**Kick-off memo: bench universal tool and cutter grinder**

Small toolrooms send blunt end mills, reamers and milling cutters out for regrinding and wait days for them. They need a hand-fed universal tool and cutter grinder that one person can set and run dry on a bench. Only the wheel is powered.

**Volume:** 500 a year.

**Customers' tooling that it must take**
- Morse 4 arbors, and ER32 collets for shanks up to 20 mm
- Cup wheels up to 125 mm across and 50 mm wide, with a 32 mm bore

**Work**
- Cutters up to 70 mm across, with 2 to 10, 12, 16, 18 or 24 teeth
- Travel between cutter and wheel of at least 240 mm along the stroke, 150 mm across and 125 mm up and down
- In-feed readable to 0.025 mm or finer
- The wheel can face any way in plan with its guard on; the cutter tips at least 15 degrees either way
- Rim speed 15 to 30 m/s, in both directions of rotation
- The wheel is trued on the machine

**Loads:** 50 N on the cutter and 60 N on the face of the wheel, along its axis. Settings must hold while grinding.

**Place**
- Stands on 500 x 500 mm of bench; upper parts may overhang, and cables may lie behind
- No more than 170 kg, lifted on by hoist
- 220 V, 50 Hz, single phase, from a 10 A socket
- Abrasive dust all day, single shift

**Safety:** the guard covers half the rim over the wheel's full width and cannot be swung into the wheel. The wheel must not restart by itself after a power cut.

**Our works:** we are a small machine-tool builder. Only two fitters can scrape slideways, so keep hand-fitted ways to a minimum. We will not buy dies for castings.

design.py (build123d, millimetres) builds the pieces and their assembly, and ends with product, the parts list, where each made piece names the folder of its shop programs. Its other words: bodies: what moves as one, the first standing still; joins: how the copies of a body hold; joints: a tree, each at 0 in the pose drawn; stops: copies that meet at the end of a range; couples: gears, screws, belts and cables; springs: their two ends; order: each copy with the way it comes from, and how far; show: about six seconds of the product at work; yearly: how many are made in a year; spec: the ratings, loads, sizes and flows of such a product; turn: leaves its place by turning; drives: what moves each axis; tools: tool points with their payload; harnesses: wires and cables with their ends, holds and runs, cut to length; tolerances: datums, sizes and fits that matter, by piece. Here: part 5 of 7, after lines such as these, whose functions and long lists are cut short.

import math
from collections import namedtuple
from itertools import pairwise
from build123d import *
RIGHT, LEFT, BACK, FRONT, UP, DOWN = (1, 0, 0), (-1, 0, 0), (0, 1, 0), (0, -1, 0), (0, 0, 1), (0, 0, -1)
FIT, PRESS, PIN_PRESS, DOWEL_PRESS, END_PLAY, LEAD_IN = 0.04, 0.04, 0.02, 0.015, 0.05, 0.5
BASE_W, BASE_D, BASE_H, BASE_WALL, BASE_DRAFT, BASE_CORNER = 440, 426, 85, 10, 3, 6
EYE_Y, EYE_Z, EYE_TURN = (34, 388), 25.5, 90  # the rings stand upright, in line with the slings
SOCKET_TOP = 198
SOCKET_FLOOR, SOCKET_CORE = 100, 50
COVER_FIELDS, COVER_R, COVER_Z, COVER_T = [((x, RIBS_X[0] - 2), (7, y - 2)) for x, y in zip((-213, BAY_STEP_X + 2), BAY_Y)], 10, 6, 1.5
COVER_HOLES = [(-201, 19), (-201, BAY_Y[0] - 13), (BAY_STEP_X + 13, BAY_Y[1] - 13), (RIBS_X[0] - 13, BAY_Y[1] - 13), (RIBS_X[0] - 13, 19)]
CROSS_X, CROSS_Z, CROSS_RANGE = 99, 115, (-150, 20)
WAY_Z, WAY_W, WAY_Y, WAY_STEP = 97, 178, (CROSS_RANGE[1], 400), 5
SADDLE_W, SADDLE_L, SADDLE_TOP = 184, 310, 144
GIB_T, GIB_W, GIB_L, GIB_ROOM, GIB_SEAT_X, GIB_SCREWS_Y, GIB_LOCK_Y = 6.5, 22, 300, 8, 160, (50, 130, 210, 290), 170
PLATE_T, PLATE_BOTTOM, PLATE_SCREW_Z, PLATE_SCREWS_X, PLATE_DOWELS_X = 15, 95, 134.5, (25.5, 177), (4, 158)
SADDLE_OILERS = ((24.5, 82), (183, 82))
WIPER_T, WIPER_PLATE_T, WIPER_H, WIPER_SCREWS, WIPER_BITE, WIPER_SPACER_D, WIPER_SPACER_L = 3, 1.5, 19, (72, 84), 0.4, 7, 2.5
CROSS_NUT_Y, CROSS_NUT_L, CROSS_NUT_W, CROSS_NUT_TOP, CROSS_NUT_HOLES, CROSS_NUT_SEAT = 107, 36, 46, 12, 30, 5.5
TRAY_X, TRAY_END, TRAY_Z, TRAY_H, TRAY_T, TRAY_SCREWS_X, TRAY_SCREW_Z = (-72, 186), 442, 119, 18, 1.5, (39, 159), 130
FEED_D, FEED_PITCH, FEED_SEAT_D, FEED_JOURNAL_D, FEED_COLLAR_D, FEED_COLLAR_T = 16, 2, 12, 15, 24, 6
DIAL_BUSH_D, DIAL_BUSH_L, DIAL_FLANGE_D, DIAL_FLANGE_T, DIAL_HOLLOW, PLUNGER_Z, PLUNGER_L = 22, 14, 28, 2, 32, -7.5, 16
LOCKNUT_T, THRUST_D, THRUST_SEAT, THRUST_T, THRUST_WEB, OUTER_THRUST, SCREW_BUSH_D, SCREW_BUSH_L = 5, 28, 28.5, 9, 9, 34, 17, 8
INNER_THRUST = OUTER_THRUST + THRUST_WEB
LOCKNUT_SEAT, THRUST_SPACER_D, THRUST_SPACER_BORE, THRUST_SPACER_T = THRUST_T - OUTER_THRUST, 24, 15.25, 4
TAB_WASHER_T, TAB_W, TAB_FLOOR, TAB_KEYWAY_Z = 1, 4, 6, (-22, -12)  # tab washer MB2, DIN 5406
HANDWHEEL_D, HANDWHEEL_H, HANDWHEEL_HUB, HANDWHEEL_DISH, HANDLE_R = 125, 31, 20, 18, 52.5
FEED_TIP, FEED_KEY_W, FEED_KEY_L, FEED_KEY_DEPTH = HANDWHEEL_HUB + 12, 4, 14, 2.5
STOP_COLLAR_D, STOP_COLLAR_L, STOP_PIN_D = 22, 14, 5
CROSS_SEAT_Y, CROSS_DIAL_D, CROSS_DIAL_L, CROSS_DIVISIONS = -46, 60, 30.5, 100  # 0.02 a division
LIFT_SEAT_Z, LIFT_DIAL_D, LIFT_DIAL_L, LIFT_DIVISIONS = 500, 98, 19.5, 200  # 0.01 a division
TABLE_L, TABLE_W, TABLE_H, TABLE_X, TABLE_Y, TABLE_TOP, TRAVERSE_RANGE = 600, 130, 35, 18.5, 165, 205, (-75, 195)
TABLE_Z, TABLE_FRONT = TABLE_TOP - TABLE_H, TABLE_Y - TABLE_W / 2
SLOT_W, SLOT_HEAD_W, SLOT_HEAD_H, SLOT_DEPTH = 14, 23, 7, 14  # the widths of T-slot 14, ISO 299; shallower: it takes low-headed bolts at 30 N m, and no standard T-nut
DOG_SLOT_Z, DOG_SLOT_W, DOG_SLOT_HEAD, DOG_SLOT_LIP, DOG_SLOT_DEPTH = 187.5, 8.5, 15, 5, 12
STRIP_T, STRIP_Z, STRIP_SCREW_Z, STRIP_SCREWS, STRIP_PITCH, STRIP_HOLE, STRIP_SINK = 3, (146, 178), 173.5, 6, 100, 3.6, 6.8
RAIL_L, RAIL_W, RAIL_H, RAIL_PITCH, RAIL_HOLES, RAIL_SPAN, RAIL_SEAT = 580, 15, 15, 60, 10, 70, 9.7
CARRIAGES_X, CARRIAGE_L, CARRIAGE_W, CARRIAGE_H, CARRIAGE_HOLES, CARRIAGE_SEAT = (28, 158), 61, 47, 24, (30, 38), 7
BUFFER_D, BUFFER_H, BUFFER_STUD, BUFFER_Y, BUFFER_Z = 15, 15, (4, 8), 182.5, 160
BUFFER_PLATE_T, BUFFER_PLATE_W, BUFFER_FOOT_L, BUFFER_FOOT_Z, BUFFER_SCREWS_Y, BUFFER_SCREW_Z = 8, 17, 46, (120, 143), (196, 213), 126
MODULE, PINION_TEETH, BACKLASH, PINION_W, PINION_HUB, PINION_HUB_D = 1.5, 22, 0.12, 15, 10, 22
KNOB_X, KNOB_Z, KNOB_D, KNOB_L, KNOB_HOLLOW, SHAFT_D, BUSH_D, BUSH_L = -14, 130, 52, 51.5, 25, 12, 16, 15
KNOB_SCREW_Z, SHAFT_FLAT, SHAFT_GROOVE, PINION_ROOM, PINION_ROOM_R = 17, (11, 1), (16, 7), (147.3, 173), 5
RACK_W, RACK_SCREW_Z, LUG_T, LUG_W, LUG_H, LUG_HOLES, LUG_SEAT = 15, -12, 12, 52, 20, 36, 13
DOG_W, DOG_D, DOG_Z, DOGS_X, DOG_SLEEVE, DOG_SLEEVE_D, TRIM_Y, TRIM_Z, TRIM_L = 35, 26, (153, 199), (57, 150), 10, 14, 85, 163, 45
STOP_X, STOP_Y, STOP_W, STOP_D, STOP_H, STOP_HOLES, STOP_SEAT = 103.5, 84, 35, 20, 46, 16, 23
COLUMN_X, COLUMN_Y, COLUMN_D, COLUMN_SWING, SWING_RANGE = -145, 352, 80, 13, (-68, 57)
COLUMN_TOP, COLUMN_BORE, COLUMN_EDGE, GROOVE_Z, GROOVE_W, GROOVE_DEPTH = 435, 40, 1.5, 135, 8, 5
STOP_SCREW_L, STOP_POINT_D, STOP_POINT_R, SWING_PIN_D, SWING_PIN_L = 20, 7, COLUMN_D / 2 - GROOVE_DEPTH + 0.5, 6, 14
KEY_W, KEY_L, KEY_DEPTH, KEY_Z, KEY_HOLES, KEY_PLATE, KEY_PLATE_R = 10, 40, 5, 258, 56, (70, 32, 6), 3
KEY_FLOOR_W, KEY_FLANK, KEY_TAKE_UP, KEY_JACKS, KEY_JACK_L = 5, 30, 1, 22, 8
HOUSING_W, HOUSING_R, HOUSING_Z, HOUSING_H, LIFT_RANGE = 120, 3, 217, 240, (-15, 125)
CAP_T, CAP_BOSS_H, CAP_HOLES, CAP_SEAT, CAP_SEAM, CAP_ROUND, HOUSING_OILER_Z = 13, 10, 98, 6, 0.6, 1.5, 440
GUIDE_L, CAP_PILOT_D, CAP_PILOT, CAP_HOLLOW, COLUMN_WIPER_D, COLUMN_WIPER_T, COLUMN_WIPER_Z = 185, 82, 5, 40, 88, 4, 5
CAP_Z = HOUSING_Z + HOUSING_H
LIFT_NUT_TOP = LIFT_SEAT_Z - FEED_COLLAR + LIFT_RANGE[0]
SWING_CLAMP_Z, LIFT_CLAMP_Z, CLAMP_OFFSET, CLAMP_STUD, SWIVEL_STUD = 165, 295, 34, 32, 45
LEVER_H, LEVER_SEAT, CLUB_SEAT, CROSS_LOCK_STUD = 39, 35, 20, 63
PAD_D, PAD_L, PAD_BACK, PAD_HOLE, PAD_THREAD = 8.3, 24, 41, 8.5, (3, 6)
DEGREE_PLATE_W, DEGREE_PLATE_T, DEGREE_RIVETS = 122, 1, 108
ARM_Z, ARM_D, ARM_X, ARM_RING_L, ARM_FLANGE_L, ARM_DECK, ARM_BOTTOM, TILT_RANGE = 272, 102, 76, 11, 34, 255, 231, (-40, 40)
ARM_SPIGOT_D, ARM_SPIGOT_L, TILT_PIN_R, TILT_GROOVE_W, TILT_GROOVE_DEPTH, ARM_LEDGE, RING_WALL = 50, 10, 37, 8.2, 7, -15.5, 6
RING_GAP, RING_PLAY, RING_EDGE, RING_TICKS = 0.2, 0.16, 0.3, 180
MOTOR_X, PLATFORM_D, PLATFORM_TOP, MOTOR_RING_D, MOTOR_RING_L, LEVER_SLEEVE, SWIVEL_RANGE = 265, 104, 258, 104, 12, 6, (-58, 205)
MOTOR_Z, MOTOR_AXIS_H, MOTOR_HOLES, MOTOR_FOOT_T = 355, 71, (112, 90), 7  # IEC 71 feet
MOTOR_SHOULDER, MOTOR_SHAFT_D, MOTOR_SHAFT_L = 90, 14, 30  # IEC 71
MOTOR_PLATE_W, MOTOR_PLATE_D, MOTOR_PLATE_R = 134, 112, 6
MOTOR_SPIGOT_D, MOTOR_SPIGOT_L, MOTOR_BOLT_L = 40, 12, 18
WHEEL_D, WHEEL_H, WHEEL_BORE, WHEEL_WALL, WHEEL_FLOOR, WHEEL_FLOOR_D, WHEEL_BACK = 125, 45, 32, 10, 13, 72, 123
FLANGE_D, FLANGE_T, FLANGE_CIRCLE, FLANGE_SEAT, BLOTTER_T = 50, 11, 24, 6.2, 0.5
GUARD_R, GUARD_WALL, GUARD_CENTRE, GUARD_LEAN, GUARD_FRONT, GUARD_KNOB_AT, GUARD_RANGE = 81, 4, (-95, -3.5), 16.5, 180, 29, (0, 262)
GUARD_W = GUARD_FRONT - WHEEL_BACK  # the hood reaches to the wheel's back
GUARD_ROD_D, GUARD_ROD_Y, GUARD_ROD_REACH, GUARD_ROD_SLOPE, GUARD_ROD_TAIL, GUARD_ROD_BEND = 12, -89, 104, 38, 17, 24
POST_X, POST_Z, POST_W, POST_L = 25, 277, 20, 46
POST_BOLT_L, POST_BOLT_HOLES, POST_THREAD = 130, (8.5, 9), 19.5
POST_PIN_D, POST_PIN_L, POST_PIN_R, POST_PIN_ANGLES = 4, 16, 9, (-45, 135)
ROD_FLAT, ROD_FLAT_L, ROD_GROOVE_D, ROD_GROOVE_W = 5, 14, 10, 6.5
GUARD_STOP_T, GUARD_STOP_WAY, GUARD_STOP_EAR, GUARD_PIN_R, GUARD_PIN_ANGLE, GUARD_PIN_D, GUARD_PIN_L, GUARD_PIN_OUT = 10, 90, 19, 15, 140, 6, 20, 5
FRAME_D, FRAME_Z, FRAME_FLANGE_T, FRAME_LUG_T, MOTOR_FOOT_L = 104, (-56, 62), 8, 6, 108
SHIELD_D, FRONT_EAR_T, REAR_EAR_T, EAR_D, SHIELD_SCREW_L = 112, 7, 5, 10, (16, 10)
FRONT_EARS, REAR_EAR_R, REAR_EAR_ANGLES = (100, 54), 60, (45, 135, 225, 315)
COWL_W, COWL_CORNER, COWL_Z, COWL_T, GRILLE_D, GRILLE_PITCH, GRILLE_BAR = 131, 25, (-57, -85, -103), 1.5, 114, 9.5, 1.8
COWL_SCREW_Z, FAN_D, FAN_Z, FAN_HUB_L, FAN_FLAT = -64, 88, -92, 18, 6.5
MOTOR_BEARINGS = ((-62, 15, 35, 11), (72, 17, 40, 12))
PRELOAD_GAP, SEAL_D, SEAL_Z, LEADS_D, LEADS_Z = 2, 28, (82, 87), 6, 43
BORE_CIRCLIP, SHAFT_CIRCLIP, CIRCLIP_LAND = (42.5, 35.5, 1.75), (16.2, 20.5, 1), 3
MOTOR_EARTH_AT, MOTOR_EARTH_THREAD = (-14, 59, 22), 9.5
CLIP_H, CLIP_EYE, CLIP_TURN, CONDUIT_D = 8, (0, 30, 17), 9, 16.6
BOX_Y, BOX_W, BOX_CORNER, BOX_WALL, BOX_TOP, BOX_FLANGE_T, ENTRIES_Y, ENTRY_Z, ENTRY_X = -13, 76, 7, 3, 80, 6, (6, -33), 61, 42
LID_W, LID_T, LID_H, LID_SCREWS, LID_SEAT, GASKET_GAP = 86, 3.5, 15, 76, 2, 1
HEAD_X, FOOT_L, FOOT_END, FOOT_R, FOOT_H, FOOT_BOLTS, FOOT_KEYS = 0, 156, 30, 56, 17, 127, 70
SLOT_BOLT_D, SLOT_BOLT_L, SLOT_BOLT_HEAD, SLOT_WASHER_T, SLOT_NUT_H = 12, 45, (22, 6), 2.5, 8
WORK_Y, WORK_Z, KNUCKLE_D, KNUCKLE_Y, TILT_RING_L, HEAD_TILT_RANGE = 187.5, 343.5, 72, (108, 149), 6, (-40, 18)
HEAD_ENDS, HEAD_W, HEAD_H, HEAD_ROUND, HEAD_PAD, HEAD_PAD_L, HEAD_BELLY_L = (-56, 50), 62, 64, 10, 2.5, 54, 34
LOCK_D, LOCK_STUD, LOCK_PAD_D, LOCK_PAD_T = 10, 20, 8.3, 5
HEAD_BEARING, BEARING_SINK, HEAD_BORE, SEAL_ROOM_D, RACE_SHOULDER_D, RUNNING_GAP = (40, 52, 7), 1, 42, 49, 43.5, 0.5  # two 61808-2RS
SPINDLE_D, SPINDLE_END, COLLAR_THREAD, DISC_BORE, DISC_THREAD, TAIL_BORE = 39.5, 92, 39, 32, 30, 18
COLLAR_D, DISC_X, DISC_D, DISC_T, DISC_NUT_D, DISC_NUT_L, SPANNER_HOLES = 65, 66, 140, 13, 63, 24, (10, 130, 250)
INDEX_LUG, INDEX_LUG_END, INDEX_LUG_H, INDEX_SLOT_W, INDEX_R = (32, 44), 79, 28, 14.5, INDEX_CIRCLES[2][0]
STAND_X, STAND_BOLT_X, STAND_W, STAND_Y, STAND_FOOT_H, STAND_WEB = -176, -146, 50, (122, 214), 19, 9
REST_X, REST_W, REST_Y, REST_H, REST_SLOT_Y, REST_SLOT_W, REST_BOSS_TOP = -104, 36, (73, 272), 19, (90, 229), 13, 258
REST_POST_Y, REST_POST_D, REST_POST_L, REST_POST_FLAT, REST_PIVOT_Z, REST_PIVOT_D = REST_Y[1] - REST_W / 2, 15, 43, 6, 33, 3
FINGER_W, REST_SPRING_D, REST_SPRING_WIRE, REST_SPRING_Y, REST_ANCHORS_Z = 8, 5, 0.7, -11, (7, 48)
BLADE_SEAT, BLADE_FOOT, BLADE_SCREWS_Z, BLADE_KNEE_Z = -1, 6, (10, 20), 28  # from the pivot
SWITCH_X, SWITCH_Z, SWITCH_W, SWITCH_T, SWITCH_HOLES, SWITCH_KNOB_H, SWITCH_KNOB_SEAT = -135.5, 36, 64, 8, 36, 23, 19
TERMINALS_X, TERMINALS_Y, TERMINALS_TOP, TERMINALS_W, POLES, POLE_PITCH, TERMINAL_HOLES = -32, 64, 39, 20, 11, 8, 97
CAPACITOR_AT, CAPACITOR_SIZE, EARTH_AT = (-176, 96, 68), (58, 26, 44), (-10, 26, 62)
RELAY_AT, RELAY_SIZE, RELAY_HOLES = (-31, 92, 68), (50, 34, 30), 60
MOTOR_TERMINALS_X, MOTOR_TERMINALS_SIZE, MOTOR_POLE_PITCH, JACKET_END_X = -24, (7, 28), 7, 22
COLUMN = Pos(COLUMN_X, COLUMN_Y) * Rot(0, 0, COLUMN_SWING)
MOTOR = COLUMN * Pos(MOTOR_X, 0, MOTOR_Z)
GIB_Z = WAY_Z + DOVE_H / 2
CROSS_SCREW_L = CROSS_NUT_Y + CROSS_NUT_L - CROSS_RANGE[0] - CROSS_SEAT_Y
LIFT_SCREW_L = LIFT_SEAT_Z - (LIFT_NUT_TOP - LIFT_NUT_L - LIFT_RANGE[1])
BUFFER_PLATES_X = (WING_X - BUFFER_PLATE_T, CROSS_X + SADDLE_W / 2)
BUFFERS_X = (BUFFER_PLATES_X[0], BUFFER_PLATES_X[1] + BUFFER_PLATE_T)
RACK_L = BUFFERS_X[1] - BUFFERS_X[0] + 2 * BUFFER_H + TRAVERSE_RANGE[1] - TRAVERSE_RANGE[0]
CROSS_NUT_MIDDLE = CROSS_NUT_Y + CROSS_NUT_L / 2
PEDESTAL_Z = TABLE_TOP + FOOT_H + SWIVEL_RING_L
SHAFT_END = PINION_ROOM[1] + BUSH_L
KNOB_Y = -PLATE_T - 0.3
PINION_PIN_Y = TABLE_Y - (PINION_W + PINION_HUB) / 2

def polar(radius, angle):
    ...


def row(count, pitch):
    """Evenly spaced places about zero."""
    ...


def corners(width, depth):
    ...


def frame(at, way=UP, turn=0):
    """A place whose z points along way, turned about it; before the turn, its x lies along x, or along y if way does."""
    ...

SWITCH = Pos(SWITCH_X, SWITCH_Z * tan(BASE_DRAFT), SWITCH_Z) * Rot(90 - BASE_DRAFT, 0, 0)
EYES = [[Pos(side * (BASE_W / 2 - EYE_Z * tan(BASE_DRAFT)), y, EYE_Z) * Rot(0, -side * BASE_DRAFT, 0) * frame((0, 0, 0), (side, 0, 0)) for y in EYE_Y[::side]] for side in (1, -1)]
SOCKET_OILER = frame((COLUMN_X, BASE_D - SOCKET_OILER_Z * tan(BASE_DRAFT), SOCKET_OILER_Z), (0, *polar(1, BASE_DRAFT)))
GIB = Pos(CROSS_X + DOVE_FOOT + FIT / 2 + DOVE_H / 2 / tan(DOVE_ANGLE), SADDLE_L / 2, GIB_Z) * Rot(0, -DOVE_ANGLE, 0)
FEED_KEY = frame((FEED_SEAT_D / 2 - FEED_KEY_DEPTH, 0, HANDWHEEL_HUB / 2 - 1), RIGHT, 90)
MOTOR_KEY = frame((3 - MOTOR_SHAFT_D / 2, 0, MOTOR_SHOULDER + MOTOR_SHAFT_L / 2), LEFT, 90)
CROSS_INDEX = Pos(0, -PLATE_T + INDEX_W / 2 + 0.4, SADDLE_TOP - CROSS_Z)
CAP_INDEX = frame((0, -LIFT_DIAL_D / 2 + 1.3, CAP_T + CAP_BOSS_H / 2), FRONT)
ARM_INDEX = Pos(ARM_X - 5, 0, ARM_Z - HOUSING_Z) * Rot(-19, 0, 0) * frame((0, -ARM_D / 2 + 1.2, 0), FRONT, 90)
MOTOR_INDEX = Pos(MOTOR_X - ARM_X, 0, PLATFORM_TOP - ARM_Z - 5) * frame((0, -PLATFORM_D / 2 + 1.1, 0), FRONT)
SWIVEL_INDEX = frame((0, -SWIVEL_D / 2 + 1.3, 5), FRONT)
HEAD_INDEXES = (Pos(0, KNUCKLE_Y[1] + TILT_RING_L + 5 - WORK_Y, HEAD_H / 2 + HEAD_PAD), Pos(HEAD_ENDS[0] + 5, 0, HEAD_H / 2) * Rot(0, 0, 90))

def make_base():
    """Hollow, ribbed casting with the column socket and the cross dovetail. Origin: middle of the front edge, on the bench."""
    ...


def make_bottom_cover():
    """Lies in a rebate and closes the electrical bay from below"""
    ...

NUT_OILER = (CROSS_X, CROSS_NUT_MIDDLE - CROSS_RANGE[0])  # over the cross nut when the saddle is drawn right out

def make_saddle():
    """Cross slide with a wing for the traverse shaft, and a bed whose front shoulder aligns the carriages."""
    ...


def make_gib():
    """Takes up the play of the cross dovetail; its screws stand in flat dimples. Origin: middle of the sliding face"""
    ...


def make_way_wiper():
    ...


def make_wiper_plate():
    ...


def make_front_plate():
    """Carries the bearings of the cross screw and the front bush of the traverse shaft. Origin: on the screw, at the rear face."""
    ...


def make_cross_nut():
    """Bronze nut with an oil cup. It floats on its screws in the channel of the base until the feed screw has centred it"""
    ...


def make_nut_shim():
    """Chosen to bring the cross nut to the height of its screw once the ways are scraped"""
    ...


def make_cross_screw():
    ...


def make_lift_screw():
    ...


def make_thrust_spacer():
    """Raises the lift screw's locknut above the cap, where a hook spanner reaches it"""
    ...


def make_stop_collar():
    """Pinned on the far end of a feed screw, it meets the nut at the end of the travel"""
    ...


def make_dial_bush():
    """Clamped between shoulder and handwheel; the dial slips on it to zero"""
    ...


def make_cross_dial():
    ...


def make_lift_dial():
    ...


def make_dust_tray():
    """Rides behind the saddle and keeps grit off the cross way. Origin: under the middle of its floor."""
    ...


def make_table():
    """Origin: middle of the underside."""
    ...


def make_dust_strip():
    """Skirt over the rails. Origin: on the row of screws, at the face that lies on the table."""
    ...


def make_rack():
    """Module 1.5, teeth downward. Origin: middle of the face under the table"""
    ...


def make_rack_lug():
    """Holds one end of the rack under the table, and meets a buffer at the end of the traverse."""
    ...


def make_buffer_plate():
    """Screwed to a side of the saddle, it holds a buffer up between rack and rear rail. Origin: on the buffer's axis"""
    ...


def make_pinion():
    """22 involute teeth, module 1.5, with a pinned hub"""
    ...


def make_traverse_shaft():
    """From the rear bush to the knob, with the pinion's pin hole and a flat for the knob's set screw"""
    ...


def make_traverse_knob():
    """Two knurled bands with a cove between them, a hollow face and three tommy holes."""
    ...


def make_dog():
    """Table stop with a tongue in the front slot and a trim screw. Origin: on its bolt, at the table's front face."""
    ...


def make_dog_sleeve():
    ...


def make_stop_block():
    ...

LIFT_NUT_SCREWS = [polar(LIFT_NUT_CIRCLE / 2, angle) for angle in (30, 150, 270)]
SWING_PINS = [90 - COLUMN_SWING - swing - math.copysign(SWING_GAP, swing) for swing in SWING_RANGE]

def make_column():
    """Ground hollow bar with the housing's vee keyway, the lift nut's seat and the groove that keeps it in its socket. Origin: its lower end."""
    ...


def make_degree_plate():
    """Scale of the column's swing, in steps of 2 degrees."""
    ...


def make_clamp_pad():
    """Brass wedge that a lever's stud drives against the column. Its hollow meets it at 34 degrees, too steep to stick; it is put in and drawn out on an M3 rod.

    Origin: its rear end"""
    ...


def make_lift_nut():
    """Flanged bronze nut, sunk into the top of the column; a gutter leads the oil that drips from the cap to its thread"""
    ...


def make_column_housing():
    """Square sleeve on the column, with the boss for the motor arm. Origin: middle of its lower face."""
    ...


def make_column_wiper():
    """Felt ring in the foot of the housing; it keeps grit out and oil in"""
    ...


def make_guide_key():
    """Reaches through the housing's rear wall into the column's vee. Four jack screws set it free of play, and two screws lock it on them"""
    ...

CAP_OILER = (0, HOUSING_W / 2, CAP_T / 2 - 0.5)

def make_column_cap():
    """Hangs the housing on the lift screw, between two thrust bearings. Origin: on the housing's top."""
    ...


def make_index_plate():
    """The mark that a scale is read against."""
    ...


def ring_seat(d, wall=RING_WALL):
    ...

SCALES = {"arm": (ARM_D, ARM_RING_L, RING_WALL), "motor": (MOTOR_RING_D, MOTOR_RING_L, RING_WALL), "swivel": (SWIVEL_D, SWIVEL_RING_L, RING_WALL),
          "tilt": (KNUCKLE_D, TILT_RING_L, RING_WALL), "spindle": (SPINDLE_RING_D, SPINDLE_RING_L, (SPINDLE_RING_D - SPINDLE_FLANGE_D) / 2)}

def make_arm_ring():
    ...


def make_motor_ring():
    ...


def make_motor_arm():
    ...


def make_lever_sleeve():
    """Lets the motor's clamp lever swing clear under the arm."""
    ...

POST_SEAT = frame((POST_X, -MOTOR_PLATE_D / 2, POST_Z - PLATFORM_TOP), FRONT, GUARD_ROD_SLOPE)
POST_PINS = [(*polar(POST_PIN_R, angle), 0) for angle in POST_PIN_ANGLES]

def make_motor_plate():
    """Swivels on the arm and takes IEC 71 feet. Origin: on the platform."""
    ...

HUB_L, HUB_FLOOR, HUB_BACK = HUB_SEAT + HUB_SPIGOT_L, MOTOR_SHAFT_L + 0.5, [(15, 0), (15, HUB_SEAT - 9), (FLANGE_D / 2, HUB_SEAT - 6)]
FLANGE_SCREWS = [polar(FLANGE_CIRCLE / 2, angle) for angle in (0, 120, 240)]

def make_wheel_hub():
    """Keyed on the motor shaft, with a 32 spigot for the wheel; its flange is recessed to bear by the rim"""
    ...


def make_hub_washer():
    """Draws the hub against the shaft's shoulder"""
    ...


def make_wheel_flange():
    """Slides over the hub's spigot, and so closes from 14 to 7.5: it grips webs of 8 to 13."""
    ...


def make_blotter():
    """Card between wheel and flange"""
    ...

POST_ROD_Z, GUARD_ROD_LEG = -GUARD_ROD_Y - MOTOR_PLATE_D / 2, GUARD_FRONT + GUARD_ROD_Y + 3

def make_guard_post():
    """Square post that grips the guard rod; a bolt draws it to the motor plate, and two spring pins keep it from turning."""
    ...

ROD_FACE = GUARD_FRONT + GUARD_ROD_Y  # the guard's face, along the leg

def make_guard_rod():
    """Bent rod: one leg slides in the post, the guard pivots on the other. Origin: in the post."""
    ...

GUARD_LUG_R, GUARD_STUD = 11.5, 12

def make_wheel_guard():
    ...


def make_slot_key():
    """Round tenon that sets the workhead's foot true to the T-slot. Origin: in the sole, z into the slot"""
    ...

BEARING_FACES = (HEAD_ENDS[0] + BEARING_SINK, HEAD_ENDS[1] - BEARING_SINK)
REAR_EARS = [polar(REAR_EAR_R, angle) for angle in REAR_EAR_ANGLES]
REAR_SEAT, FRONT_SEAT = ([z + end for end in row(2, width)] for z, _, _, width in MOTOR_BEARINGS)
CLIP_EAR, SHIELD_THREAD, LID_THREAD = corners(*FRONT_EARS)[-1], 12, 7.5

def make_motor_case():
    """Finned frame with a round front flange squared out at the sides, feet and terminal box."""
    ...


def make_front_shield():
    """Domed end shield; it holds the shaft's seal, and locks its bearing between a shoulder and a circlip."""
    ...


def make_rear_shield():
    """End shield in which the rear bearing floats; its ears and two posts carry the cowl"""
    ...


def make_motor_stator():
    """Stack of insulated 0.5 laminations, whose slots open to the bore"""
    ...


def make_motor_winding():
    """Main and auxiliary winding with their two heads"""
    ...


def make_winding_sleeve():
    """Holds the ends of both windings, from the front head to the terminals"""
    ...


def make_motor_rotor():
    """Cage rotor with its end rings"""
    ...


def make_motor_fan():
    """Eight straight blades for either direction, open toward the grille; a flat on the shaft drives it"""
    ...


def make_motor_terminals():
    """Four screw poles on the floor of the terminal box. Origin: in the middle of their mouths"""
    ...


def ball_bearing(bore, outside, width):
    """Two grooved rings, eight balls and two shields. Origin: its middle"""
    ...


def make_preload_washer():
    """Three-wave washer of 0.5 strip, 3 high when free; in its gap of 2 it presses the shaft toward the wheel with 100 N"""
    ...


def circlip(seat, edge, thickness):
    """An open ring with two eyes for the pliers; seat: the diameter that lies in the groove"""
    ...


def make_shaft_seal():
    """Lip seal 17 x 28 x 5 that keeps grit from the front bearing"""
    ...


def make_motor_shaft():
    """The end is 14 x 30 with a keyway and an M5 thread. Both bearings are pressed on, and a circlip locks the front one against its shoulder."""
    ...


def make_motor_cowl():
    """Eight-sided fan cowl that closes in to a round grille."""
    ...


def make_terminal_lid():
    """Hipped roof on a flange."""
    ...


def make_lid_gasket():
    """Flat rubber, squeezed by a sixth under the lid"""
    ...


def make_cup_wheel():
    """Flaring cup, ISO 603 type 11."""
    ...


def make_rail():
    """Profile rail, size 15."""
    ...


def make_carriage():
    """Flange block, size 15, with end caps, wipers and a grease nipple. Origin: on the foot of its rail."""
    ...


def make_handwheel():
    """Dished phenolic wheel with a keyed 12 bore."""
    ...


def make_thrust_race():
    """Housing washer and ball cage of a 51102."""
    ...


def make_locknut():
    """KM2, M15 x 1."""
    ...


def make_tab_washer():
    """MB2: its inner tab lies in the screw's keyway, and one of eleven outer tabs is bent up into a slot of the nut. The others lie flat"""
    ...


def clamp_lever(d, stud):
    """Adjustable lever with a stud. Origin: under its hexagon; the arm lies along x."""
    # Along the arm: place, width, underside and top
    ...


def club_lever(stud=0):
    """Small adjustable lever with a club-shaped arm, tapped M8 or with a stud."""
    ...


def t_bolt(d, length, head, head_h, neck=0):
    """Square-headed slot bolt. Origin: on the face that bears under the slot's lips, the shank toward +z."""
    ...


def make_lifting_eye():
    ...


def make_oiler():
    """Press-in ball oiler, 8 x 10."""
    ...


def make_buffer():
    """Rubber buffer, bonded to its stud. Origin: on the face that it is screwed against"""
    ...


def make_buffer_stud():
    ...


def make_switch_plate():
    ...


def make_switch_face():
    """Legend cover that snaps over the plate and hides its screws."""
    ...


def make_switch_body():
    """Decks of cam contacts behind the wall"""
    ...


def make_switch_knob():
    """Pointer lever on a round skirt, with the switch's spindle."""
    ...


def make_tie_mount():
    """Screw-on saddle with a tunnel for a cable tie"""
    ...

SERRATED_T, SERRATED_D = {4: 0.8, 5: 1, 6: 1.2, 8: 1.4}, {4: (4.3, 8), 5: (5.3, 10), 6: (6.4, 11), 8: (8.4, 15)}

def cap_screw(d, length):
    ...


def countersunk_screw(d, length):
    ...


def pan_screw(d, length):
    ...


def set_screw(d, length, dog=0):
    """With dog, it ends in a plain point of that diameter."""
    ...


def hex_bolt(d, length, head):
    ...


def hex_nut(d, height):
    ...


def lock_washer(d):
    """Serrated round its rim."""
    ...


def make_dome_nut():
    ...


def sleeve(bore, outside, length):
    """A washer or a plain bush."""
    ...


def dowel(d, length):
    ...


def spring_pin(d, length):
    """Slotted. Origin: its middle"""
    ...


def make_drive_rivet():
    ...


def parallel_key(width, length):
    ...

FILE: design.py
# Where the units stand

CROSS_FEED = frame((CROSS_X, CROSS_SEAT_Y, CROSS_Z), FRONT, 201)
LIFT_FEED = frame((COLUMN_X, COLUMN_Y, LIFT_SEAT_Z), UP, 78)
FEEDS = (CROSS_FEED, LIFT_FEED)
DIALS = (CROSS_FEED * Rot(0, 0, 69), LIFT_FEED * Rot(0, 0, 25))
FEED_ENDS = [feed * frame((0, 0, -length), DOWN) for feed, length in zip(FEEDS, (CROSS_SCREW_L, LIFT_SCREW_L))]
THRUSTS = [feed * frame((0, 0, -z), way) for feed in FEEDS for z, way in ((INNER_THRUST, DOWN), (OUTER_THRUST, UP))]
TAB_WASHER = LIFT_FEED * Pos(0, 0, LOCKNUT_SEAT + THRUST_SPACER_T)
LOCKNUTS = [*(CROSS_FEED * Pos(0, 0, LOCKNUT_SEAT + z) for z in (0, LOCKNUT_T)), TAB_WASHER * Pos(0, 0, TAB_WASHER_T)]
COVER_SCREWS = [frame((x, y, COVER_Z - COVER_T), DOWN) for x, y in COVER_HOLES]
TRAY_SCREWS = [frame((x, SADDLE_L + TRAY_T, TRAY_SCREW_Z), BACK) for x in TRAY_SCREWS_X]
FRONT_PLATE = Pos(CROSS_X, 0, CROSS_Z)
WIPERS, WIPER_PLATES = ([frame((CROSS_X, SADDLE_L + y, WAY_Z), way, turn) for y, way, turn in zip(faces, (BACK, FRONT), (180, 0))]
                        for faces in ((0, WIPER_T), (WIPER_SPACER_L, WIPER_SPACER_L + WIPER_PLATE_T)))
WIPER_SEATS = [frame((CROSS_X + side * x, SADDLE_L, GIB_Z), BACK) for side in (-1, 1) for x in WIPER_SCREWS]
TABLE = Pos(TABLE_X, TABLE_Y, TABLE_Z)
KNOB = frame((KNOB_X, KNOB_Y, KNOB_Z), FRONT, 90)
RAILS = [TABLE * frame((0, y, 0), DOWN) for y in row(2, RAIL_SPAN)]
CARRIAGES = [frame((x, TABLE_Y + y, TABLE_Z), DOWN, turn) for y in row(2, RAIL_SPAN) for x, turn in zip(CARRIAGES_X, (180, 0))]
BUFFERS = [frame((x, BUFFER_Y, BUFFER_Z), way) for x, way in zip(BUFFERS_X, (LEFT, RIGHT))]
STRIPS = [frame((TABLE_X, TABLE_Y + y, STRIP_SCREW_Z), way, turn) for y, way, turn in zip(row(2, TABLE_W), (FRONT, BACK), (0, 180))]
DOGS = [Pos(x, TABLE_FRONT, DOG_SLOT_Z) for x in DOGS_X]
DOG_LEVERS = [dog * frame((0, -DOG_D - DOG_SLEEVE, 0), FRONT, turn) for dog, turn in zip(DOGS, (-1, 14))]
COLUMN_STOP = frame((COLUMN_X, COLUMN_Y + STOP_POINT_R + STOP_SCREW_L, GROOVE_Z), BACK)
HOUSING = COLUMN * Pos(0, 0, HOUSING_Z)
CAP = COLUMN * Pos(0, 0, CAP_Z)
GUIDE_KEY = COLUMN * frame((0, HOUSING_W / 2 + KEY_TAKE_UP, KEY_Z), BACK, 90)
CLAMPS = (Pos(COLUMN_X - PAD_BACK, COLUMN_Y - CLAMP_OFFSET, SWING_CLAMP_Z), COLUMN * Pos(-PAD_BACK, -CLAMP_OFFSET, LIFT_CLAMP_Z))
COLUMN_LEVERS = [clamp * frame((-CLAMP_STUD, 0, 0), LEFT, turn) for clamp, turn in zip(CLAMPS, (-106, -125))]
CROSS_LEVER = frame((GIB_SEAT_X + CROSS_LOCK_STUD, GIB_LOCK_Y, GIB_Z), RIGHT, -45)
ARM = COLUMN * Pos(ARM_X, 0, ARM_Z)
MOTOR_PLATE = COLUMN * Pos(MOTOR_X, 0, PLATFORM_TOP)
MOTOR_FEET = [MOTOR * Pos(x, y, MOTOR_FOOT_T - MOTOR_AXIS_H) for x, y in corners(*MOTOR_HOLES)]
SPINDLE = MOTOR * frame((0, 0, 0), FRONT)
LID = MOTOR * Pos(0, BOX_Y, BOX_TOP + GASKET_GAP)
LID_SEATS = [LID * Pos(x, y, LID_SEAT) for x, y in corners(LID_SCREWS, LID_SCREWS)]
HUB_WASHER = SPINDLE * Pos(0, 0, MOTOR_SHOULDER + HUB_FLOOR)
FLANGE = SPINDLE * Pos(0, 0, WHEEL_BACK + WHEEL_FLOOR + BLOTTER_T)
POST_BOLT = COLUMN * frame((MOTOR_X + POST_X, MOTOR_PLATE_D / 2, POST_Z), BACK)
GUARD_ROD = COLUMN * frame((MOTOR_X + POST_X, GUARD_ROD_Y, POST_Z), FRONT, GUARD_ROD_SLOPE)
GUARD = GUARD_ROD * frame((GUARD_ROD_REACH, 0, ROD_FACE), UP, -GUARD_ROD_SLOPE - GUARD_LEAN)
GUARD_KNOB = GUARD * frame((ROD_GROOVE_D / 2 + GUARD_STUD, 0, -GUARD_KNOB_AT), RIGHT)
FOOT = Pos(HEAD_X, TABLE_Y, TABLE_TOP)
PEDESTAL = Pos(HEAD_X, TABLE_Y, PEDESTAL_Z)
HEAD = Pos(HEAD_X, WORK_Y, WORK_Z)
WORK = HEAD * frame((0, 0, 0), RIGHT)
COLLAR = WORK * Pos(0, 0, BEARING_FACES[1])
INDEX_BUSH, INDEX_PIN = (WORK * Pos(INDEX_R, 0, x) for x in (INDEX_LUG[1], DISC_X))
LOCK_KNOB = HEAD * Pos(0, 0, SPINDLE_D / 2 + LOCK_PAD_T + LOCK_STUD)
SLOT_KEYS = [FOOT * frame((x, 0, 0), DOWN) for x in row(2, FOOT_KEYS)]
SWIVEL_LEVERS = [COLUMN * frame((MOTOR_X, 0, ARM_BOTTOM - LEVER_SLEEVE), DOWN, 176), frame((HEAD_X, KNUCKLE_Y[0], WORK_Z), FRONT, -4)]
SLOT_BOLTS = [(x, TABLE_TOP + h) for x, h in ((HEAD_X - FOOT_BOLTS / 2, FOOT_H), (HEAD_X + FOOT_BOLTS / 2, FOOT_H), (STAND_BOLT_X, STAND_FOOT_H), (REST_X, REST_H))]
REST = Pos(REST_X, REST_POST_Y, REST_BOSS_TOP)
FINGER = REST * Pos(0, 0, REST_PIVOT_Z)
REST_ANCHORS = [REST * frame((0, REST_SPRING_Y, z), FRONT) for z in REST_ANCHORS_Z]
BLADE = FINGER * frame((0, BLADE_SEAT, 0), BACK, 180)
MOTOR_ENTRY = MOTOR * frame((ENTRY_X, ENTRIES_Y[0], ENTRY_Z), RIGHT)
CLIP = SPINDLE * Pos(*CLIP_EAR, FRAME_Z[1] + FRONT_EAR_T) * Rot(0, 0, CLIP_TURN)
MOTOR_TERMINALS = MOTOR * Pos(MOTOR_TERMINALS_X, ENTRIES_Y[0], ENTRY_Z)
MOTOR_EARTH = SPINDLE * frame(MOTOR_EARTH_AT, BACK)
TERMINALS = frame((TERMINALS_X, TERMINALS_Y, TERMINALS_TOP), DOWN)
CAPACITOR, EARTH, RELAY = frame(CAPACITOR_AT, DOWN), frame(EARTH_AT, DOWN), frame(RELAY_AT, DOWN)
RINGS = {"arm": ARM * frame((0, 0, 0), RIGHT, 181), "motor": MOTOR_PLATE * Rot(0, 0, 90), "swivel": PEDESTAL * frame((0, 0, 0), DOWN, -90),
         "tilt": frame((HEAD_X, KNUCKLE_Y[1], WORK_Z), BACK, 90), "spindle": WORK * frame((0, 0, HEAD_ENDS[0]), DOWN)}
RING_SCREWS = [RINGS[name] * frame((ring_seat(d, wall) / 2 + RING_WALL, 0, (length + RING_GAP) / 2), RIGHT) for name, (d, length, wall) in SCALES.items()]
INDEXES = [FRONT_PLATE * CROSS_INDEX, CAP * CAP_INDEX, HOUSING * ARM_INDEX, ARM * MOTOR_INDEX, PEDESTAL * SWIVEL_INDEX, *[HEAD * place for place in HEAD_INDEXES]]

if __name__ == "__main__":
    thrust_race, thrust_washer, screw_bush = make_thrust_race(), sleeve(FEED_JOURNAL_D, THRUST_D - 0.2, 2.7), sleeve(FEED_JOURNAL_D, SCREW_BUSH_D + PRESS, SCREW_BUSH_L)
    locknut, dial_bush, stop_collar = make_locknut(), make_dial_bush(), make_stop_collar()
    collar_pin, post_pin = spring_pin(STOP_PIN_D, STOP_COLLAR_D - 2), spring_pin(POST_PIN_D, POST_PIN_L)
    way_wiper, wiper_plate, wiper_spacer = make_way_wiper(), make_wiper_plate(), sleeve(4.3, WIPER_SPACER_D, WIPER_SPACER_L)
    handwheel, trim_ring, handle_insert, wheel_key, dome_nut = make_handwheel(), sleeve(42, 68, 0.5), sleeve(6.8, 10, 11.3), parallel_key(FEED_KEY_W, FEED_KEY_L), make_dome_nut()
    rail, carriage, strip, rack_lug, bush = make_rail(), make_carriage(), make_dust_strip(), make_rack_lug(), sleeve(SHAFT_D, BUSH_D + PRESS, BUSH_L)
    buffer, buffer_stud, buffer_plate, head_bearing = make_buffer(), make_buffer_stud(), make_buffer_plate(), ball_bearing(*HEAD_BEARING)
    dog, dog_sleeve, dog_lever = make_dog(), make_dog_sleeve(), club_lever()
    dog_bolt, slot_bolt = t_bolt(8, 50, 14, 5.5), t_bolt(SLOT_BOLT_D, SLOT_BOLT_L, *SLOT_BOLT_HEAD, SLOT_W - 0.4)
    column_lever, swivel_lever, clamp_pad = clamp_lever(10, CLAMP_STUD), clamp_lever(12, SWIVEL_STUD), make_clamp_pad()
    eye, oiler, index_plate, blotter = make_lifting_eye(), make_oiler(), make_index_plate(), make_blotter()
    slot_key, rivet, plate_dowel, key_jack = make_slot_key(), make_drive_rivet(), dowel(6, 24), set_screw(5, KEY_JACK_L)
    m3x10, m4x16, m5x12, m5x16, m5x20 = (cap_screw(d, length) for d, length in ((3, 10), (4, 16), (5, 12), (5, 16), (5, 20)))
    m6x12, m6x20, m6x25, m6x35, m8x20 = (cap_screw(d, length) for d, length in ((6, 12), (6, 20), (6, 25), (6, 35), (8, 20)))
    pan3x6, pan4x10, pan4x25, pan5x6, pan6x8 = (pan_screw(d, length) for d, length in ((3, 6), (4, 10), (4, 25), (5, 6), (6, 8)))
    front_screw, rear_screw = (pan_screw(4, length) for length in SHIELD_SCREW_L)
    flat3x8, tie_mount, swing_pin = countersunk_screw(3, 8), make_tie_mount(), dowel(SWING_PIN_D, SWING_PIN_L)
    serrated4, serrated5, serrated6 = map(lock_washer, (4, 5, 6))
    set3x6, set6x16, set6x40, set8x45, motor_bolt = set_screw(3, RING_WALL), set_screw(6, 16), set_screw(6, 40), set_screw(8, TRIM_L), hex_bolt(6, MOTOR_BOLT_L, 4)
    nut3, nut6, thin8, slot_nut = hex_nut(3, 2.4), hex_nut(6, 5.2), hex_nut(8, 4), hex_nut(SLOT_BOLT_D, SLOT_NUT_H)
    washer6, washer10, washer12 = sleeve(6.4, 12, 1.6), sleeve(10.5, 20, 2), sleeve(13, 24, SLOT_WASHER_T)
    assembly = Compound(children=[
        Location() * make_base(),  # Base-1
        *[place * Rot(0, 0, EYE_TURN) * eye for pair in EYES for place in pair],  # Lifting eye
        Pos(0, 0, COVER_Z - COVER_T) * make_bottom_cover(),  # Bottom cover-1
        *[place * serrated4 for place in COVER_SCREWS],  # Cover lock washer
        *[place * Pos(0, 0, SERRATED_T[4]) * pan4x10 for place in COVER_SCREWS],  # Cover screw
        SWITCH * Pos(0, 0, -BASE_WALL) * make_switch_body(),  # Switch body-1
        SWITCH * make_switch_plate(),  # Switch plate-1
        *[SWITCH * Pos(x, y, 3) * pan4x25 for x, y in corners(SWITCH_HOLES, SWITCH_HOLES)],  # Switch screw
        SWITCH * make_switch_face(),  # Switch face-1
        SWITCH * Pos(0, 0, SWITCH_T) * make_switch_knob(),  # Switch knob-1
        SWITCH * Pos(0, 0, SWITCH_T + SWITCH_KNOB_SEAT) * pan_screw(3, 10),  # Switch knob screw-1
        Pos(CROSS_X, CROSS_NUT_MIDDLE, WAY_Z) * make_nut_shim(),  # Nut shim-1
        frame((CROSS_X, CROSS_NUT_MIDDLE, CROSS_Z), FRONT) * make_cross_nut(),  # Cross nut-1
        *[Pos(CROSS_X + x, CROSS_NUT_MIDDLE, CROSS_Z + CROSS_NUT_SEAT) * m6x35 for x in row(2, CROSS_NUT_HOLES)],  # Cross nut screw
        Pos(CROSS_X, 0, WAY_Z) * make_saddle(),  # Saddle-1
        GIB * make_gib(),  # Gib-1
        *[frame((GIB_SEAT_X + 40, y, GIB_Z), RIGHT) * set6x40 for y in GIB_SCREWS_Y],  # Gib screw
        *[frame((CROSS_X + SADDLE_W / 2, y, GIB_Z), RIGHT) * nut6 for y in GIB_SCREWS_Y],  # Gib nut
        CROSS_LEVER * club_lever(CROSS_LOCK_STUD),  # Cross lock lever-1
        CROSS_LEVER * Pos(0, 0, CLUB_SEAT) * pan5x6,  # Cross lever screw-1
        *[place * way_wiper for place in WIPERS],  # Way wiper
        *[place * wiper_spacer for place in WIPER_SEATS],  # Wiper spacer
        *[place * wiper_plate for place in WIPER_PLATES],  # Wiper plate
        *[place * Pos(0, 0, WIPER_SPACER_L + WIPER_PLATE_T) * pan4x10 for place in WIPER_SEATS],  # Wiper screw
        FRONT_PLATE * make_front_plate(),  # Front plate-1
        *[frame((x, 8 - PLATE_T, PLATE_SCREW_Z), FRONT) * m8x20 for x in PLATE_SCREWS_X],  # Plate screw
        *[frame((x, -PLATE_T + 0.5, PLATE_SCREW_Z), BACK) * plate_dowel for x in PLATE_DOWELS_X],  # Plate dowel
        *[Pos(x, y, SADDLE_TOP) * oiler for x, y in SADDLE_OILERS],  # Oiler
        COLUMN * frame((-HOUSING_W / 2, 0, HOUSING_OILER_Z), LEFT) * oiler,  # Oiler-3
        Pos(*NUT_OILER, SADDLE_TOP) * oiler,  # Oiler-4
        CAP * frame(CAP_OILER, BACK) * oiler,  # Oiler-5
        SOCKET_OILER * oiler,  # Oiler-6
        Pos(sum(TRAY_X) / 2, (SADDLE_L + TRAY_END) / 2, TRAY_Z) * make_dust_tray(),  # Dust tray-1
        *[place * serrated5 for place in TRAY_SCREWS],  # Tray lock washer
        *[place * Pos(0, 0, SERRATED_T[5]) * m5x12 for place in TRAY_SCREWS],  # Tray screw
        CROSS_FEED * make_cross_screw(),  # Cross screw-1
        LIFT_FEED * make_lift_screw(),  # Lift screw-1
        *[place * stop_collar for place in FEED_ENDS],  # Stop collar
        *[place * frame((0, 0, STOP_COLLAR_L / 2), RIGHT) * collar_pin for place in FEED_ENDS],  # Collar pin
        *[feed * Pos(0, 0, -(OUTER_THRUST + INNER_THRUST + SCREW_BUSH_L) / 2) * screw_bush for feed in FEEDS],  # Screw bush
        *[place * thrust_race for place in THRUSTS],  # Thrust race
        *[place * Pos(0, 0, THRUST_T - 2.7) * thrust_washer for place in THRUSTS],  # Thrust washer
        LIFT_FEED * Pos(0, 0, LOCKNUT_SEAT) * make_thrust_spacer(),  # Thrust spacer-1
        TAB_WASHER * make_tab_washer(),  # Tab washer-1
        *[place * locknut for place in LOCKNUTS],  # Locknut
        *[feed * dial_bush for feed in FEEDS],  # Dial bush
        DIALS[0] * make_cross_dial(),  # Cross dial-1
        DIALS[1] * make_lift_dial(),  # Lift dial-1
        *[place * frame(((DIAL_BUSH_D - FIT) / 2 + PLUNGER_L, 0, PLUNGER_Z), RIGHT) * set6x16 for place in DIALS],  # Dial plunger
        *[feed * FEED_KEY * wheel_key for feed in FEEDS],  # Handwheel key
        *[feed * handwheel for feed in FEEDS],  # Handwheel
        *[feed * Pos(0, 0, HANDWHEEL_DISH) * trim_ring for feed in FEEDS],  # Handwheel ring
        *[feed * Pos(HANDLE_R, 0, HANDWHEEL_H - 11) * handle_insert for feed in FEEDS],  # Handwheel insert
        *[feed * Pos(0, 0, HANDWHEEL_HUB) * washer10 for feed in FEEDS],  # Handwheel washer
        *[feed * Pos(0, 0, HANDWHEEL_HUB + 2) * dome_nut for feed in FEEDS],  # Dome nut
        *[frame((KNOB_X, y, KNOB_Z), FRONT) * bush for y in (0, SHAFT_END)],  # Shaft bush
        frame((KNOB_X, SHAFT_END, KNOB_Z), FRONT, 90) * make_traverse_shaft(),  # Traverse shaft-1
        frame((KNOB_X, TABLE_Y + PINION_W / 2, KNOB_Z), FRONT, 90) * make_pinion(),  # Pinion-1
        Pos(KNOB_X, PINION_PIN_Y, KNOB_Z - 10) * dowel(4, 20),  # Pinion pin-1
        KNOB * make_traverse_knob(),  # Traverse knob-1
        KNOB * frame((SHAFT_FLAT[1] - SHAFT_D / 2 - 20, 0, KNOB_SCREW_Z), LEFT) * set_screw(6, 20),  # Knob screw-1
        *[place * carriage for place in CARRIAGES],  # Carriage
        *[place * frame((x, y, CARRIAGE_H - CARRIAGE_SEAT), DOWN) * m4x16 for place in CARRIAGES for x, y in corners(*CARRIAGE_HOLES)],  # Carriage screw
        Pos(STOP_X, STOP_Y, SADDLE_TOP) * make_stop_block(),  # Stop block-1
        *[Pos(STOP_X + x, STOP_Y, SADDLE_TOP + STOP_SEAT) * m6x35 for x in row(2, STOP_HOLES)],  # Stop block screw
        TABLE * make_table(),  # Table-1
        *[place * rail for place in RAILS],  # Rail
        *[place * Pos(x, 0, RAIL_SEAT) * m4x16 for place in RAILS for x in row(RAIL_HOLES, RAIL_PITCH)],  # Rail screw
        TABLE * make_rack(),  # Rack-1
        *[TABLE * Pos(x, 0, 0) * rack_lug for x in row(2, RACK_L + LUG_T)],  # Rack lug
        *[TABLE * frame((x, y, -LUG_SEAT), DOWN) * m5x20 for x, y in corners(RACK_L + LUG_T, LUG_HOLES)],  # Lug screw
        *[TABLE * frame((x, 0, RACK_SCREW_Z), way) * washer6 for x, way in zip(row(2, RACK_L + 2 * LUG_T), (LEFT, RIGHT))],  # Rack washer
        *[TABLE * frame((x, 0, RACK_SCREW_Z), way) * Pos(0, 0, 1.6) * m6x25 for x, way in zip(row(2, RACK_L + 2 * LUG_T), (LEFT, RIGHT))],  # Rack screw
        *[frame((x, BUFFER_Y, BUFFER_Z), RIGHT) * buffer_plate for x in BUFFER_PLATES_X],  # Buffer plate
        *[frame((x, y, BUFFER_SCREW_Z), way) * m6x20 for x, way in zip(BUFFERS_X, (LEFT, RIGHT)) for y in BUFFER_SCREWS_Y],  # Buffer plate screw
        *[place * buffer for place in BUFFERS],  # Buffer
        *[place * buffer_stud for place in BUFFERS],  # Buffer stud
        *[place * strip for place in STRIPS],  # Dust strip
        *[place * Pos(x, 0, STRIP_T) * flat3x8 for place in STRIPS for x in row(STRIP_SCREWS, STRIP_PITCH)],  # Strip screw
        *[place * dog for place in DOGS],  # Dog
        *[place * frame((0, DOG_SLOT_LIP, 0), FRONT) * dog_bolt for place in DOGS],  # Dog bolt
        *[place * frame((0, -DOG_D, 0), FRONT) * dog_sleeve for place in DOGS],  # Dog sleeve
        *[place * dog_lever for place in DOG_LEVERS],  # Dog lever
        *[place * Pos(0, 0, CLUB_SEAT) * pan5x6 for place in DOG_LEVERS],  # Dog lever screw
        *[frame((STOP_X + x, TRIM_Y, TRIM_Z), way) * set8x45 for x, way in zip(row(2, STOP_W + 2 * TRIM_L), (LEFT, RIGHT))],  # Trim screw
        *[frame((x + way[0] * DOG_W / 2, TRIM_Y, TRIM_Z), way) * thin8 for x, way in zip(DOGS_X, (RIGHT, LEFT))],  # Trim nut
        Pos(COLUMN_X, COLUMN_Y, SOCKET_TOP) * make_degree_plate(),  # Degree plate-1
        *[Pos(COLUMN_X + x, COLUMN_Y + y, SOCKET_TOP + DEGREE_PLATE_T) * rivet for x, y in corners(DEGREE_RIVETS, DEGREE_RIVETS)],  # Degree rivet
        COLUMN * Pos(0, 0, SOCKET_FLOOR) * make_column(),  # Column-1
        *[COLUMN * Rot(0, 0, angle) * frame((COLUMN_D / 2 - LEAD_IN, 0, GROOVE_Z), LEFT) * swing_pin for angle in SWING_PINS],  # Swing stop pin
        COLUMN_STOP * set_screw(10, STOP_SCREW_L, STOP_POINT_D),  # Column stop screw-1
        COLUMN_STOP * Pos(0, 0, 10) * set_screw(10, 10),  # Jam screw-1
        *[clamp * frame((0, 0, 0), RIGHT) * clamp_pad for clamp in CLAMPS],  # Clamp pad
        *[place * column_lever for place in COLUMN_LEVERS],  # Column lever
        COLUMN * Pos(0, 0, LIFT_NUT_TOP) * make_lift_nut(),  # Lift nut-1
        *[COLUMN * Pos(x, y, LIFT_NUT_TOP - 6) * m5x12 for x, y in LIFT_NUT_SCREWS],  # Lift nut screw
        HOUSING * make_column_housing(),  # Column housing-1
        HOUSING * Pos(0, 0, COLUMN_WIPER_Z) * make_column_wiper(),  # Column wiper-1
        GUIDE_KEY * make_guide_key(),  # Guide key-1
        *[GUIDE_KEY * Pos(x, 0, 6) * m5x16 for x in row(2, KEY_HOLES)],  # Guide key screw
        *[GUIDE_KEY * Pos(x, y, KEY_JACK_L - KEY_TAKE_UP) * key_jack for x, y in corners(KEY_HOLES, KEY_JACKS)],  # Key jack screw
        CAP * make_column_cap(),  # Column cap-1
        *[CAP * Pos(x, y, CAP_SEAT) * m6x20 for x, y in corners(CAP_HOLES, CAP_HOLES)],  # Cap screw
        ARM * frame((-14, 0, TILT_PIN_R), RIGHT) * dowel(8, 20),  # Tilt stop pin-1
        ARM * make_motor_arm(),  # Motor arm-1
        RINGS["arm"] * make_arm_ring(),  # Arm ring-1
        ARM * frame((ARM_FLANGE_L, 0, 0), RIGHT) * sleeve(17, 30, 3),  # Arm washer-1
        ARM * frame((ARM_FLANGE_L + 3, 0, 0), RIGHT) * hex_bolt(16, 50, 10),  # Arm bolt-1
        MOTOR_PLATE * make_motor_plate(),  # Motor plate-1
        RINGS["motor"] * make_motor_ring(),  # Motor ring-1
        COLUMN * Pos(MOTOR_X, 0, ARM_BOTTOM - LEVER_SLEEVE) * make_lever_sleeve(),  # Lever sleeve-1
        *[place * swivel_lever for place in SWIVEL_LEVERS],  # Swivel lever
        *[place * Pos(0, 0, LEVER_SEAT) * pan6x8 for place in COLUMN_LEVERS + SWIVEL_LEVERS],  # Lever screw
        SPINDLE * make_motor_case(),  # Motor case-1
        SPINDLE * make_motor_stator(),  # Motor stator-1
        SPINDLE * make_motor_winding(),  # Motor winding-1
        MOTOR_TERMINALS * make_motor_terminals(),  # Motor terminals-1
        SPINDLE * make_winding_sleeve(),  # Winding sleeve-1
        SPINDLE * make_front_shield(),  # Front shield-1
        *[SPINDLE * Pos(x, y, FRAME_Z[1] + FRONT_EAR_T) * front_screw for x, y in corners(*FRONT_EARS)[:-1]],  # Front shield screw
        SPINDLE * make_rear_shield(),  # Rear shield-1
        *[SPINDLE * frame((x, y, FRAME_Z[0] - REAR_EAR_T), DOWN) * rear_screw for x, y in REAR_EARS],  # Rear shield screw
        SPINDLE * Pos(0, 0, MOTOR_BEARINGS[0][0]) * ball_bearing(*MOTOR_BEARINGS[0][1:]),  # Rear bearing-1
        SPINDLE * Pos(0, 0, MOTOR_BEARINGS[1][0]) * ball_bearing(*MOTOR_BEARINGS[1][1:]),  # Front bearing-1
        SPINDLE * Pos(0, 0, FRONT_SEAT[0] - BORE_CIRCLIP[2]) * circlip(*BORE_CIRCLIP),  # Shield circlip-1
        SPINDLE * Pos(0, 0, FRONT_SEAT[1]) * circlip(*SHAFT_CIRCLIP),  # Shaft circlip-1
        SPINDLE * Pos(0, 0, REAR_SEAT[0] - PRELOAD_GAP) * make_preload_washer(),  # Preload washer-1
        SPINDLE * make_shaft_seal(),  # Shaft seal-1
        SPINDLE * make_motor_shaft(),  # Motor shaft-1
        SPINDLE * make_motor_rotor(),  # Motor rotor-1
        SPINDLE * make_motor_fan(),  # Motor fan-1
        SPINDLE * make_motor_cowl(),  # Motor cowl-1
        *[SPINDLE * frame((0, y, COWL_SCREW_Z), way) * rear_screw for y, way in zip(row(2, COWL_W), (FRONT, BACK))],  # Cowl screw
        LID * Pos(0, 0, -GASKET_GAP) * make_lid_gasket(),  # Lid gasket-1
        LID * make_terminal_lid(),  # Terminal lid-1
        *[place * serrated4 for place in LID_SEATS],  # Lid lock washer
        *[place * Pos(0, 0, SERRATED_T[4]) * pan4x10 for place in LID_SEATS],  # Lid screw
        *[place * serrated6 for place in MOTOR_FEET],  # Motor washer

        *[place * Pos(0, 0, SERRATED_T[6]) * motor_bolt for place in MOTOR_FEET],  # Motor bolt
        SPINDLE * MOTOR_KEY * parallel_key(5, 20),  # Hub key-1
        SPINDLE * Pos(0, 0, MOTOR_SHOULDER) * make_wheel_hub(),  # Wheel hub-1
        HUB_WASHER * make_hub_washer(),  # Hub washer-1
        HUB_WASHER * Pos(0, 0, 3) * serrated5,  # Hub lock washer-1
        HUB_WASHER * Pos(0, 0, 4) * m5x16,  # Hub screw-1
        *[SPINDLE * Pos(0, 0, WHEEL_BACK + z) * blotter for z in (-BLOTTER_T, WHEEL_FLOOR)],  # Blotter
        SPINDLE * Pos(0, 0, WHEEL_BACK) * make_cup_wheel(),  # Cup wheel-1
        FLANGE * make_wheel_flange(),  # Wheel flange-1
        *[FLANGE * Pos(x, y, FLANGE_SEAT) * serrated4 for x, y in FLANGE_SCREWS],  # Flange lock washer
        *[FLANGE * Pos(x, y, FLANGE_SEAT + SERRATED_T[4]) * m4x16 for x, y in FLANGE_SCREWS],  # Flange screw
        MOTOR_PLATE * POST_SEAT * make_guard_post(),  # Guard post-1
        *[MOTOR_PLATE * POST_SEAT * Pos(at) * post_pin for at in POST_PINS],  # Post pin
        POST_BOLT * lock_washer(8),  # Post lock washer-1
        POST_BOLT * Pos(0, 0, SERRATED_T[8]) * cap_screw(8, POST_BOLT_L),  # Post bolt-1
        GUARD_ROD * make_guard_rod(),  # Guard rod-1
        GUARD_ROD * Pos(0, 0, POST_L - POST_ROD_Z) * hex_nut(6, 3.2),  # Post locknut-1
        GUARD_ROD * Pos(0, 0, ROD_FLAT + 12) * m6x12,  # Post screw-1
        GUARD * make_wheel_guard(),  # Wheel guard-1
        GUARD * Pos(*polar(GUARD_PIN_R, GUARD_PIN_ANGLE), -GUARD_W - GUARD_PIN_OUT) * dowel(GUARD_PIN_D, GUARD_PIN_L),  # Guard pin-1
